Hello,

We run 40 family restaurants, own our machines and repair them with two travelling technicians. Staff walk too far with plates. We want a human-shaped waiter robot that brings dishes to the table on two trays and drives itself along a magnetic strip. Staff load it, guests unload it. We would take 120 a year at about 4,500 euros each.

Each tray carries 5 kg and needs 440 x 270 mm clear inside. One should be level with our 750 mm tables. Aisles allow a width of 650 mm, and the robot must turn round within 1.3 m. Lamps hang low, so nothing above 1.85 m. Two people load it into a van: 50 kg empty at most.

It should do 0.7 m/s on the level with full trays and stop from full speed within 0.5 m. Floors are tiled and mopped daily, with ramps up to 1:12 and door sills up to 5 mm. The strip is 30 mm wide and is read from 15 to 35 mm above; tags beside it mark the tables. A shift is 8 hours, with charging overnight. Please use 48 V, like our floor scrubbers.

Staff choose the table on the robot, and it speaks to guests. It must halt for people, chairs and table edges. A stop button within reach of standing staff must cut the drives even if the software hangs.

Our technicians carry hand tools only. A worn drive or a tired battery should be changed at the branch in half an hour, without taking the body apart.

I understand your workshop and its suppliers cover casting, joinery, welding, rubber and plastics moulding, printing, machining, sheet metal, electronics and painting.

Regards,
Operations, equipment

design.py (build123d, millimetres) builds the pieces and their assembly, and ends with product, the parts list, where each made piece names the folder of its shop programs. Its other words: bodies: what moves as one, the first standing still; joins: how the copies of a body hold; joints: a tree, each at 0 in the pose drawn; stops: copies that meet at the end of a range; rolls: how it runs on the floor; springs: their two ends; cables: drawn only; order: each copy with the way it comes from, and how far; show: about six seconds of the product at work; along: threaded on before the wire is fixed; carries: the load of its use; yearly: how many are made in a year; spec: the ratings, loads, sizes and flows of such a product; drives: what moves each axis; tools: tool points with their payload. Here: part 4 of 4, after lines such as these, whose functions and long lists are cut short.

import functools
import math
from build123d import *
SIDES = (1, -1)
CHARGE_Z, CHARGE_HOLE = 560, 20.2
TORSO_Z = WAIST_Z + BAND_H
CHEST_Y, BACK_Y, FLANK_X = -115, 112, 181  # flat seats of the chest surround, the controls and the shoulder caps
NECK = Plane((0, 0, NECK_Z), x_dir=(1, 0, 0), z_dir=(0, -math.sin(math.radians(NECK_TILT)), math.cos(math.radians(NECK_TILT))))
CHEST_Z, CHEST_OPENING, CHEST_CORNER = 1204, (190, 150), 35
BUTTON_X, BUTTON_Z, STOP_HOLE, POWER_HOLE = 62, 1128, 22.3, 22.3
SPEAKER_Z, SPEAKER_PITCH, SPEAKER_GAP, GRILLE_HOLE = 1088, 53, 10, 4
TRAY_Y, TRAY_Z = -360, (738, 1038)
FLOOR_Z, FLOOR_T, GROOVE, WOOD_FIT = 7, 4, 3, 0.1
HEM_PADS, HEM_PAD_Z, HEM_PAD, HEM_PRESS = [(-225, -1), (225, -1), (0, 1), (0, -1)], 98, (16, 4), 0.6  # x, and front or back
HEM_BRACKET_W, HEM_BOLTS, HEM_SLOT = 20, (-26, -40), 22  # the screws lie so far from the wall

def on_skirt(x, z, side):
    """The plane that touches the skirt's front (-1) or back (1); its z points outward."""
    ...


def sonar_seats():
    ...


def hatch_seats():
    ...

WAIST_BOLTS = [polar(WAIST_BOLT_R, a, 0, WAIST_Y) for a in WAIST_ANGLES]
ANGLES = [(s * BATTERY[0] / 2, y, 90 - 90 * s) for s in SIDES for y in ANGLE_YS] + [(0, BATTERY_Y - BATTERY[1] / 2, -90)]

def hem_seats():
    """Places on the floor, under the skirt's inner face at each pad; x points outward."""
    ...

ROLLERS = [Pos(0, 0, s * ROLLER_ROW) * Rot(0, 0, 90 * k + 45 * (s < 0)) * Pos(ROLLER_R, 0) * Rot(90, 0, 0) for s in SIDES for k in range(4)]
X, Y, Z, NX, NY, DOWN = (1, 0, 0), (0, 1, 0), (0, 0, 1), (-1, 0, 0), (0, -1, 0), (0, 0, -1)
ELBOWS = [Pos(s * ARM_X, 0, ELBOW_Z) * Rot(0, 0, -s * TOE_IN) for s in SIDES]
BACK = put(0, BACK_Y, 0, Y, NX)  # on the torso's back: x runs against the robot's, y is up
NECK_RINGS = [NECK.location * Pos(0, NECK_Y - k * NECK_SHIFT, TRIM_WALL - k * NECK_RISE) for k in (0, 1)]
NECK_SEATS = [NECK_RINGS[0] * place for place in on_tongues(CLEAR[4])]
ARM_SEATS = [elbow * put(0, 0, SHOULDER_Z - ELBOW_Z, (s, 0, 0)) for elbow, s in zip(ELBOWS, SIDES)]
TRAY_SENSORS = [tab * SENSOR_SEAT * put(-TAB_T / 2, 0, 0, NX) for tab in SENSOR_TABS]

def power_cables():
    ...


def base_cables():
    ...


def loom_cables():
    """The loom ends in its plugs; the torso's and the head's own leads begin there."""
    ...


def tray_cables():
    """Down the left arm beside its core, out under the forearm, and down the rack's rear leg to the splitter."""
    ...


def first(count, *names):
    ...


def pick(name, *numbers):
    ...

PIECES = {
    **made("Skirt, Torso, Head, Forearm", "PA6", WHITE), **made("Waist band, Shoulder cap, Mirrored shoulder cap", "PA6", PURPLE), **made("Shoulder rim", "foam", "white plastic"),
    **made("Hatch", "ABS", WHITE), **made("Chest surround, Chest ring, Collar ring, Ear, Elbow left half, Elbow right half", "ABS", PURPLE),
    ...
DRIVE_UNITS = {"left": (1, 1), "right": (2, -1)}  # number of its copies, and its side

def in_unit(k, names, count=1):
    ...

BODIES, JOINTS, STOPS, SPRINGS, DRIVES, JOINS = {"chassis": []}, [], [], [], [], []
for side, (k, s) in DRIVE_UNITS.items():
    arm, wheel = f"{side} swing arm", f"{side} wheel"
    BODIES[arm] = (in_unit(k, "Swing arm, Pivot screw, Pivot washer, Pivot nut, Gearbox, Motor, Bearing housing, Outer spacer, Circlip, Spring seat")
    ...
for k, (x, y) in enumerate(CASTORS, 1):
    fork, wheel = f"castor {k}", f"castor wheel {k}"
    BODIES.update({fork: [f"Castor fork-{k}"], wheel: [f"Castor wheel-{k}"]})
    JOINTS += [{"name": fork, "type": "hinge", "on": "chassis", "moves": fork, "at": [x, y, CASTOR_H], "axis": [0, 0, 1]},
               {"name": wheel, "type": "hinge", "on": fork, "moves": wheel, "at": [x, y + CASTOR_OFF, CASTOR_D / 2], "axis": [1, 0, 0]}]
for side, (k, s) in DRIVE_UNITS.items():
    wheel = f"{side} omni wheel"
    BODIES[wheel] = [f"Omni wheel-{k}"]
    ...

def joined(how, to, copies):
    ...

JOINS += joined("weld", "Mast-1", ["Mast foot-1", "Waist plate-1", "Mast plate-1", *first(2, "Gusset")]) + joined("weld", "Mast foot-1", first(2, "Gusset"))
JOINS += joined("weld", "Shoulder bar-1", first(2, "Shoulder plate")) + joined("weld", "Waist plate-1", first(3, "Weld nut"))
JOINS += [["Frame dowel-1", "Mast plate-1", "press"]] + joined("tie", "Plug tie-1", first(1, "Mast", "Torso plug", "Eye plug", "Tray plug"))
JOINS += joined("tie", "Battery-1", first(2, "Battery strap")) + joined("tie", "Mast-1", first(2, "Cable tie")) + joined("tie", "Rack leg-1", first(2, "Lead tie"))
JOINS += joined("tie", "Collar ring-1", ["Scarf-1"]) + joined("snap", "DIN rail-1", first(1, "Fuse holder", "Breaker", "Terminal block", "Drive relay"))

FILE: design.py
JOINS += joined("press", "Middle deck-1", first(6, "Clinch nut")) + joined("press", "Top deck-1", first(12, "Deck standoff"))
JOINS += joined("press", "Skirt-1", first(4, "Hatch insert")) + joined("press", "Torso-1", first(4, "Screen insert"))  # all inserts are knurled and melted in
JOINS += joined("snap", "Torso-1", first(2, "Hole plug")) + [["Socket cap-1", "Charge socket-1", "press"]]
JOINS += joined("glue", "Skirt-1", first(3, "Sonar"))  # a bead of silicone, which lets a sensor be pushed out
JOINS += [["Visor-1", "Head-1", "glue"], *[[f"Ear lens-{k}", f"Ear-{k}", "glue"] for k in (1, 2)]]  # double-sided tape, which is peeled to reach the eyes and the neck screws
# The shells' other bonds are of methacrylate, on nylon over a primer; the trays have wood glue, and the pads, rims and splitter their own adhesive.
JOINS += joined("glue", "Torso-1", ["Collar ring-1", "Neck ring-2", *first(4, "Magnet"), *first(3, "Waist washer"), *first(2, "Shoulder rim")]) + [["Neck ring-1", "Head-1", "glue"]]
JOINS += joined("press", "Neck ring-2", pick("Clinch nut", 13, 14)) + [[f"Hem pad-{k}", f"Hem bracket-{k}", "glue"] for k in range(1, len(HEM_PADS) + 1)] + [["Sensor splitter-1", "Tray strip-2", "glue"]]
SHOULDER_CAPS = ("Shoulder cap-1", "Mirrored shoulder cap-1")
JOINS += joined("glue", "Chest surround-1", ["Chest panel-1", "Chest ring-1"]) + joined("glue", "Chest ring-1", pick("Magnet", 5, 6, 7, 8))
JOINS += [[f"Magnet-{k}", f"Magnet-{k + 4}", "magnet"] for k in (1, 2, 3, 4)]  # 18 N a pair, against the chest's 4 N
for k in (1, 2):
    pair = (2 * k - 1, 2 * k)
    halves, legs = [f"Elbow left half-{k}", f"Elbow right half-{k}"], pick("Rack leg", *pair)
    JOINS += joined("glue", f"Upper arm-{k}", halves + [f"Arm disc-{k}"]) + joined("glue", f"Forearm-{k}", halves + pick("Hand spacer", *pair))
    JOINS += joined("glue", SHOULDER_CAPS[k - 1], pick("Cap spacer", *pair)) + joined("press", f"Shoulder plate-{k}", pick("Frame dowel", 2 * k, 2 * k + 1))
    JOINS += [[f"Clinch nut-{k + 10}", f"Rail bracket-{k}", "press"]] + joined("press", f"Eye bracket-{k}", pick("Eye standoff", *pair) + pick("Clinch nut", 2 * k + 5, 2 * k + 6))
    JOINS += joined("weld", f"Rack rail-{k}", legs + pick("Rack post", 2 * k - 1, 2 * k) + [f"Hand plate-{k}", f"Side plate-{k}"]) + joined("weld", f"Rack tie-{k}", legs + [f"Side plate-{k}"])
    JOINS += [[f"Sensor tab-{k}", "Tray strip-1", "weld"]]
    for tray_rail in pick("Tray rail", 2 * k - 1, 2 * k):
        JOINS += joined("glue", tray_rail, pick("Tray end", 2 * k - 1, 2 * k))
JOINS += joined("weld", "Tray strip-1", pick("Rack leg", 2, 3)) + joined("weld", "Tray strip-2", pick("Rack leg", 1, 4))
JOINS += joined("weld", "Tray strip-3", pick("Rack post", 2, 3)) + joined("weld", "Tray strip-4", pick("Rack post", 1, 4))


def step(copies, way=None, travel=40, **more):
    """These copies go in from that way; with no way, they lie on the bench or are tied in place."""
    copies = [copies] if isinstance(copies, str) else copies
    return {"put": copies, **({"from": [round(c, 4) for c in Vector(way)], "travel": travel} if way else {}), **more}


def group(name, *steps):
    return {"group": name, "steps": list(steps)}


def drive_unit(k, s):
    out, inward = (s, 0, 0), (-s, 0, 0)
    bearings = [[f"Bearing outer ring-{n}", f"Bearing inner ring-{n}"] for n in (k, k + 2)]
    return [
        group(f"hub {k}", step(f"Bearing housing-{k}"), step(bearings[0], out), step(f"Axle-{k}", inward, 70), step(f"Inner spacer-{k}", out, 50), step(f"Outer spacer-{k}", out, 50),
              step(bearings[1], out), step(f"Circlip-{k}", out), step(f"Inner spacer-{k + 2}", out), step(f"Key-{k}", Z, 30),
              step(f"Coupling axle hub-{k}", inward), step(f"Coupling screw-{k + 2}", Z)),
        group(f"pivot {k}", step(f"Pivot block-{k}"), step(f"Pivot bush-{k}", out), step(f"Pivot bush-{k + 2}", inward), step(pick("Block dowel", 2 * k - 1, 2 * k), Z)),
        group(f"drive {k}", step(f"Swing arm-{k}"), step(in_unit(k, "Gearbox, Motor, Gearbox shaft"), inward), step(in_unit(k, "Motor screw", 4), out, 60),
              step(f"Coupling motor hub-{k}", out, 50), step(f"Coupling screw-{k}", Z), step(f"Coupling spider-{k}", out), step(f"@hub {k}", out), step(in_unit(k, "Housing screw", 4), out, 50),
              step(in_unit(k, "Wheel centre, Tyre"), out, 60), step(f"Wheel washer-{k}", out), step(f"Wheel screw-{k}", out),
              step(f"@pivot {k}", Z, 60), step(f"Pivot screw-{k}", inward, 70), step(f"Pivot washer-{k}", out), step(f"Pivot nut-{k}", out),
              step(f"Spring seat-{k}", Z, 90), step(f"Spring-{k}", Z, 90), step(f"Spring seat-{k + 2}", Z)),
        group(f"guide {k}", step(f"Guide screw-{k}"), step(f"Rebound washer-{k}", Z, 110)),
        step(f"Bump pad-{k}", DOWN), step(f"@drive {k}", DOWN, 120), step(pick("Block screw", 2 * k - 1, 2 * k), DOWN, 70), step(f"@guide {k}", DOWN, 90)]


def corner_steps(k, s):
    """The castor and the front wheel of one side."""
    nuts = [step(f"Castor nut-{n}", path=[[0, 0, -16], [40 * way, 0, 0]]) for n, way in enumerate((1, 1, -1, -1), 4 * k - 3)]
    inner, outer = in_unit(k, "Front leg", 2)[::-s]
    return [
        step(f"Castor pad-{k}", DOWN), step(in_unit(k, "Castor plate, Castor fork, Castor wheel"), DOWN), step(pick("Castor screw", *range(4 * k - 3, 4 * k + 1)), Z, 50), *nuts,
        group(f"front wheel {k}", step(inner), step(in_unit(k, "Omni wheel, Omni sleeve") + in_unit(k, "Omni roller", len(ROLLERS)), (s, 0, 0)), step(outer, (s, 0, 0)),
              step(f"Front axle-{k}", (-s, 0, 0), 70), step(f"Front axle nut-{k}", (s, 0, 0))),
        step(f"@front wheel {k}", DOWN), step(pick("Leg screw", *range(4 * k - 3, 4 * k + 1)), DOWN)]


def hem_steps():
    """From below, once the skirt is on."""
    steps = []
    for k, seat in enumerate(hem_seats(), 1):
        outward = Plane(seat).x_dir
        steps += [group(f"hem {k}", step(f"Hem bracket-{k}"), step(f"Hem pad-{k}", outward)), step(f"@hem {k}", path=[[round(c, 2) for c in outward * -12], [0, 0, -120]])]
    return [*steps, step(first(len(HEM_PADS) * len(HEM_BOLTS), "Bracket screw"), DOWN, 120)]


def floor_steps(k, sensor):
    """The hanger's screws lie over the sensor, so the hanger goes on first."""
    return [step(f"Sensor hanger-{k}", DOWN), step(in_unit(k, "Hanger screw", 2), DOWN, 90), step(sensor, DOWN), step(in_unit(k, "Floor sensor screw", 2), DOWN),
            step(in_unit(k, "Floor sensor nut", 2), path=[[0, 0, 12], [0, 40 * SIDES[k - 1], 0]])]


def via_chest(copy, spot, *back_off):
    """It is brought in through the chest's opening."""
    moves = [Vector(move) for move in back_off]
    inside = Vector(0, CHEST_Y + 85, CHEST_Z) - sum(moves, spot.position)
    return step(copy, path=[[round(c, 2) for c in move] for move in (*moves, inside, Vector(0, -200, 0))])


def arm_steps(side):
    k, s = DRIVE_UNITS[side]
    outward, forward, pair = Plane(ARM_SEATS[k - 1]).z_dir, -Plane(ELBOWS[k - 1]).y_dir, (2 * k - 1, 2 * k)
    return [
        group(f"arm {k}", step(f"{side.title()} arm core-1"), step(f"Forearm-{k}", forward, 320), step(pick("Hand spacer", *pair), Z), *[step("Lead grommet-1", DOWN)] * (k == 1),
              step(f"Elbow left half-{k}", outward * s, 60), step(f"Upper arm-{k}", Z, 290), step(f"Elbow right half-{k}", outward * -s, 60), step(f"Arm disc-{k}", Z, 100)),
        step(f"@arm {k}", outward, 80), step(pick("Arm screw", 3 * k - 2, 3 * k - 1, 3 * k), outward, 50),
        group(f"cap {k}", step(SHOULDER_CAPS[k - 1]), step(pick("Cap spacer", *pair), -forward, 60)), step(f"@cap {k}", (s, 0, 0), 110), step(pick("Cap screw", *pair), -forward, 60)]


def behind_back(copy, x, z):
    return via_chest(copy, BACK * Pos(x, z), (0, -50, 0))


def eye_steps(k, s):
    out = (s, 0, 0)
    return [group(f"eye {k}", step(f"Eye bracket-{k}"), step(pick("Clinch nut", 2 * k + 5, 2 * k + 6), (-s, 0, 0), 20), step(pick("Eye standoff", 2 * k - 1, 2 * k), Y),
                  step(f"Eye board-{k}", NY), step(pick("Board screw", 2 * k + 11, 2 * k + 12), NY)),
            step(f"@eye {k}", path=[[-40 * s, 0, 0], [0, -180, 0]]), step(f"Ear-{k}", out), step(pick("Ear screw", 2 * k - 1, 2 * k), out), step(f"Ear lens-{k}", out)]


def tray_steps(k):
    return group(f"tray {k}", step(f"Tray rail-{2 * k - 1}"), step(pick("Tray end", 2 * k - 1, 2 * k), NY), step(f"Tray floor-{k}", NY, 330), step(f"Tray rail-{2 * k}", NY))


def rack_side(k, s):
    legs, out = (2 * k - 1, 2 * k), (s, 0, 0)
    return group(f"rack side {k}", step(f"Rack rail-{k}"), step(pick("Rack leg", *legs), out), step(f"Rack tie-{k}", out), step(pick("Rack post", *legs), Z),
                 step(f"Side plate-{k}", out), step(f"Hand plate-{k}", Z, 80))


CHARGE_OUT, NECK_WAY, SENSOR_WAY = on_skirt(0, CHARGE_Z, 1).z_dir, Plane(NECK_SEATS[0]).z_dir, Plane(TRAY_SENSORS[0]).z_dir
ORDER = [  # the cables are laid along the way, before the shells close over them; the left arm is built round its lead
    step("Base plate-1"), step(first(len(ANGLES), "Battery angle"), Z), step(first(len(ANGLES), "Angle screw"), Z), step(first(4, "Pillar"), Z), step(first(4, "Pillar nut"), DOWN),
    *drive_unit(1, 1), *drive_unit(2, -1), *corner_steps(1, 1), *corner_steps(2, -1), *floor_steps(1, "Card reader-1"), *floor_steps(2, "Strip sensor-1"),
    step("Battery-1", Z, 130), step(first(2, "Battery strap"), in_place="tied"),

    *[group(f"rail bracket {k}", step(f"Rail bracket-{k}"), step(f"Clinch nut-{k + 10}", NY)) for k in (1, 2)],
    group("middle deck", step("Middle deck-1"), step(first(6, "Clinch nut"), DOWN), step(["Drive converter-1", "Logic converter-1"], Z), step("@rail bracket 1", Z), step("@rail bracket 2", Z),
          step(first(4, "Converter screw") + first(2, "Rail screw"), Z), step("DIN rail-1", Y), step(pick("Rail screw", 3, 4), Y), step(first(1, "Fuse holder", "Breaker", "Terminal block", "Drive relay"), Y)),
    step("@middle deck", Z), step(pick("Pillar", 5, 6, 7, 8), Z),
    group("mast", step("Mast-1"), step("Mast foot-1", DOWN), step("Gusset-1", Y), step("Gusset-2", NY), step("Waist plate-1", Z, 360), step(first(3, "Weld nut"), DOWN),
          step("Mast plate-1", NY), step("Frame dowel-1", NY), step("Waist grommet-1", Z)),
    group("upper deck", step("Top deck-1"), step(first(12, "Deck standoff"), DOWN), step("@mast", Z), step(first(4, "Foot screw"), Z), step(first(4, "Foot washer"), DOWN),
          step(first(4, "Foot nut"), DOWN), step(["Main board-1", *first(2, "Driver board")], Z), step(first(12, "Board screw"), Z)),
    step("@upper deck", Z), step(first(4, "Deck screw"), Z), step(first(2, "Cable tie"), in_place="tied"),
    step(first(1, "Torso plug", "Eye plug", "Tray plug"), NY), step("Plug tie-1", in_place="tied"),

    group("skirt", step("Skirt-1"), *[step(f"Sonar-{k}", seat.z_dir) for k, seat in enumerate(sonar_seats(), 1)], *[step(f"Hatch insert-{k}", seat.z_dir) for k, seat in enumerate(hatch_seats(), 1)],
          step("Charge socket-1", CHARGE_OUT), step("Charge socket nut-1", -CHARGE_OUT), step("Socket cap-1", CHARGE_OUT)),
    step("@skirt", Z, 1260), *hem_steps(), step("Waist band-1", Z, 350), step(first(3, "Waist spacer"), Z, 60),
    group("loudspeaker", step("Loudspeaker-1"), step(first(4, "Speaker spacer"), Y), step(first(4, "Spacer screw"), NY)),
    group("lower neck ring", step("Neck ring-2"), step(pick("Clinch nut", 13, 14), -NECK_WAY)),
    group("torso", step("Torso-1"), step(first(4, "Screen insert"), Y), step(first(4, "Magnet"), NY), step("Shoulder rim-1", X), step("Shoulder rim-2", NX),
          via_chest("@lower neck ring", NECK_RINGS[1], NECK.z_dir * -30, (0, 20, -70)), *[via_chest(f"Waist washer-{k}", Pos(x, y, TORSO_Z), (0, 0, 80)) for k, (x, y) in enumerate(WAIST_BOLTS, 1)],
          behind_back("@loudspeaker", 0, SPEAKER_Z), step(first(4, "Speaker screw"), Y),
          step(["Stop button-1", "Stop mushroom-1"], Y), behind_back("Stop button nut-1", -BUTTON_X, BUTTON_Z), behind_back("Stop contacts-1", -BUTTON_X, BUTTON_Z),
          step("Power button-1", Y), behind_back("Power button nut-1", BUTTON_X, BUTTON_Z),
          step("Touch screen-1", Y), step(first(4, "Screen screw"), Y)),
    step("@torso", Z, 310), step(first(3, "Waist screw"), Z, 520), step(first(2, "Hole plug"), NECK.z_dir),

    group("shoulders", step("Shoulder bar-1"), step("Shoulder plate-1", X), step("Shoulder plate-2", NX),
          *[step(pick("Frame dowel", 2 * k, 2 * k + 1), Plane(seat).z_dir) for k, seat in enumerate(ARM_SEATS, 1)]),
    step("@shoulders", path=[[0, -9, 0], [440, 0, 0]]), step("Clamp plate-1", NY, 150), step(first(4, "Clamp screw"), NY, 180),
    *arm_steps("left"), *arm_steps("right"),

    group("head", step("Head-1"), step("Neck ring-1", path=[[0, 0, 135], [0, -220, 0]]), *eye_steps(1, 1), *eye_steps(2, -1)),
    step("Collar ring-1", NECK.z_dir), step("@head", NECK.z_dir, 60), step(first(2, "Neck screw"), NECK_WAY, 200), step("Visor-1", NY, 100),  # the eyes' lead is plugged in before the visor goes on
    group("chest", step("Chest surround-1"), step("Chest panel-1", Y, 50), step("Chest ring-1", Y), step(pick("Magnet", 5, 6, 7, 8), Y)), step("@chest", NY),
    step("Hatch-1", Y), *[step(f"Hatch screw-{k}", seat.z_dir) for k, seat in enumerate(hatch_seats(), 1)],

    rack_side(1, 1), rack_side(2, -1),
    group("rack", step("Tray strip-1"), step("@rack side 1", Z), step("@rack side 2", Z), step("Tray strip-2", DOWN), step(pick("Tray strip", 3, 4), Z), step(first(2, "Sensor tab"), DOWN),
          step(first(2, "Tray sensor"), SENSOR_WAY, 60), step(first(2, "Tray sensor nut"), SENSOR_WAY), step(pick("Tray sensor nut", 3, 4), -SENSOR_WAY, 60), step("Sensor splitter-1", DOWN)),
    step("@rack", NY, 260), step(first(4, "Hand screw"), DOWN, 70), step(first(4, "Hand washer"), Z), step(first(4, "Hand nut"), Z), step(first(2, "Lead tie"), in_place="tied"),
    tray_steps(1), tray_steps(2), step("@tray 1", NY, 340), step("@tray 2", Z), step(first(8, "Tray screw"), DOWN), step("Scarf-1", in_place="tied")]

TRAY_LOAD = 5  # kg on each tray

product = {
    "name": "Restaurant waiter robot",
    "yearly": 120,
    "pieces": PIECES,
    "bodies": BODIES,
    "joins": JOINS,
    "joints": JOINTS,
    "stops": STOPS,
    "springs": SPRINGS,
    "rolls": {"along": [0, -1, 0], "wheels": [["left wheel", "Tyre-1"], ["right wheel", "Tyre-2"], *[[f"castor wheel {k}", f"Castor wheel-{k}"] for k in (1, 2)],
                                              *[[f"{side} omni wheel", *in_unit(k, "Omni roller", len(ROLLERS))] for side, (k, _) in DRIVE_UNITS.items()]]},
    "drives": DRIVES,
    "tools": [{"on": f"Tray floor-{k}", "at": [0, TRAY_Y, z + FLOOR_Z + FLOOR_T], "payload_kg": TRAY_LOAD} for k, z in enumerate(TRAY_Z, 1)],
    "carries": [{"on": [f"Tray floor-{k}"], "newtons": 9.81 * TRAY_LOAD} for k in (1, 2)],
    # 48 V, 15 A: battery, fuse, two-pole breaker, terminal block.
    # 54.6 V, 2 A: charge socket, diode terminal, 4 A fuse terminal, the battery's protection board. The diode keeps the socket dead;
    # its other two pins, which the charger's plug bridges, tell the main board to keep the drives off.
    # 24 V, 15 A: drive converter, drive relay, both driver boards (DRV8873, limited to 6.5 A); each feeds its motor and Hall encoder by one six-core cable,
    # and burns what the motor gives back in a resistor, from 28 V.
    # 12 V, 3 A: logic converter, fed through the 2 A fuse terminal and the power button, to the main board, which reads the battery's volts at that converter's inlet
    # and feeds the drive relay's coil, screen, eyes, strip sensor, card reader and tray sensors.
    # 5 V, 1 A: the main board's regulator, for its controller, the sonars, the encoders and the loudspeaker's amplifier.
    # The stop button's contact lies in series with the drive relay's coil, and holds the brake relay of each driver board on through a transistor:
    # pressed, or with the power off, the 24 V is cut and each motor is shorted through 2.2 ohms, which stops the loaded robot in a third of a metre.
    "cables": power_cables() + base_cables() + loom_cables() + tray_cables(),
    "order": ORDER,
    "show": [{"light": True, "seconds": 0.4}, {"move": {"roll": 1000}, "seconds": 2.4}, {"light": True, "seconds": 0.6},
             {"move": {"roll": 900, "castor 1": 180, "castor 2": -180}, "seconds": 0.8}, {"move": {"roll": 0}, "seconds": 2}],
    "spec": {"grams": 38000,
             "size": [566, 793, 1647], "volts": 48, "run_hours": 8}}
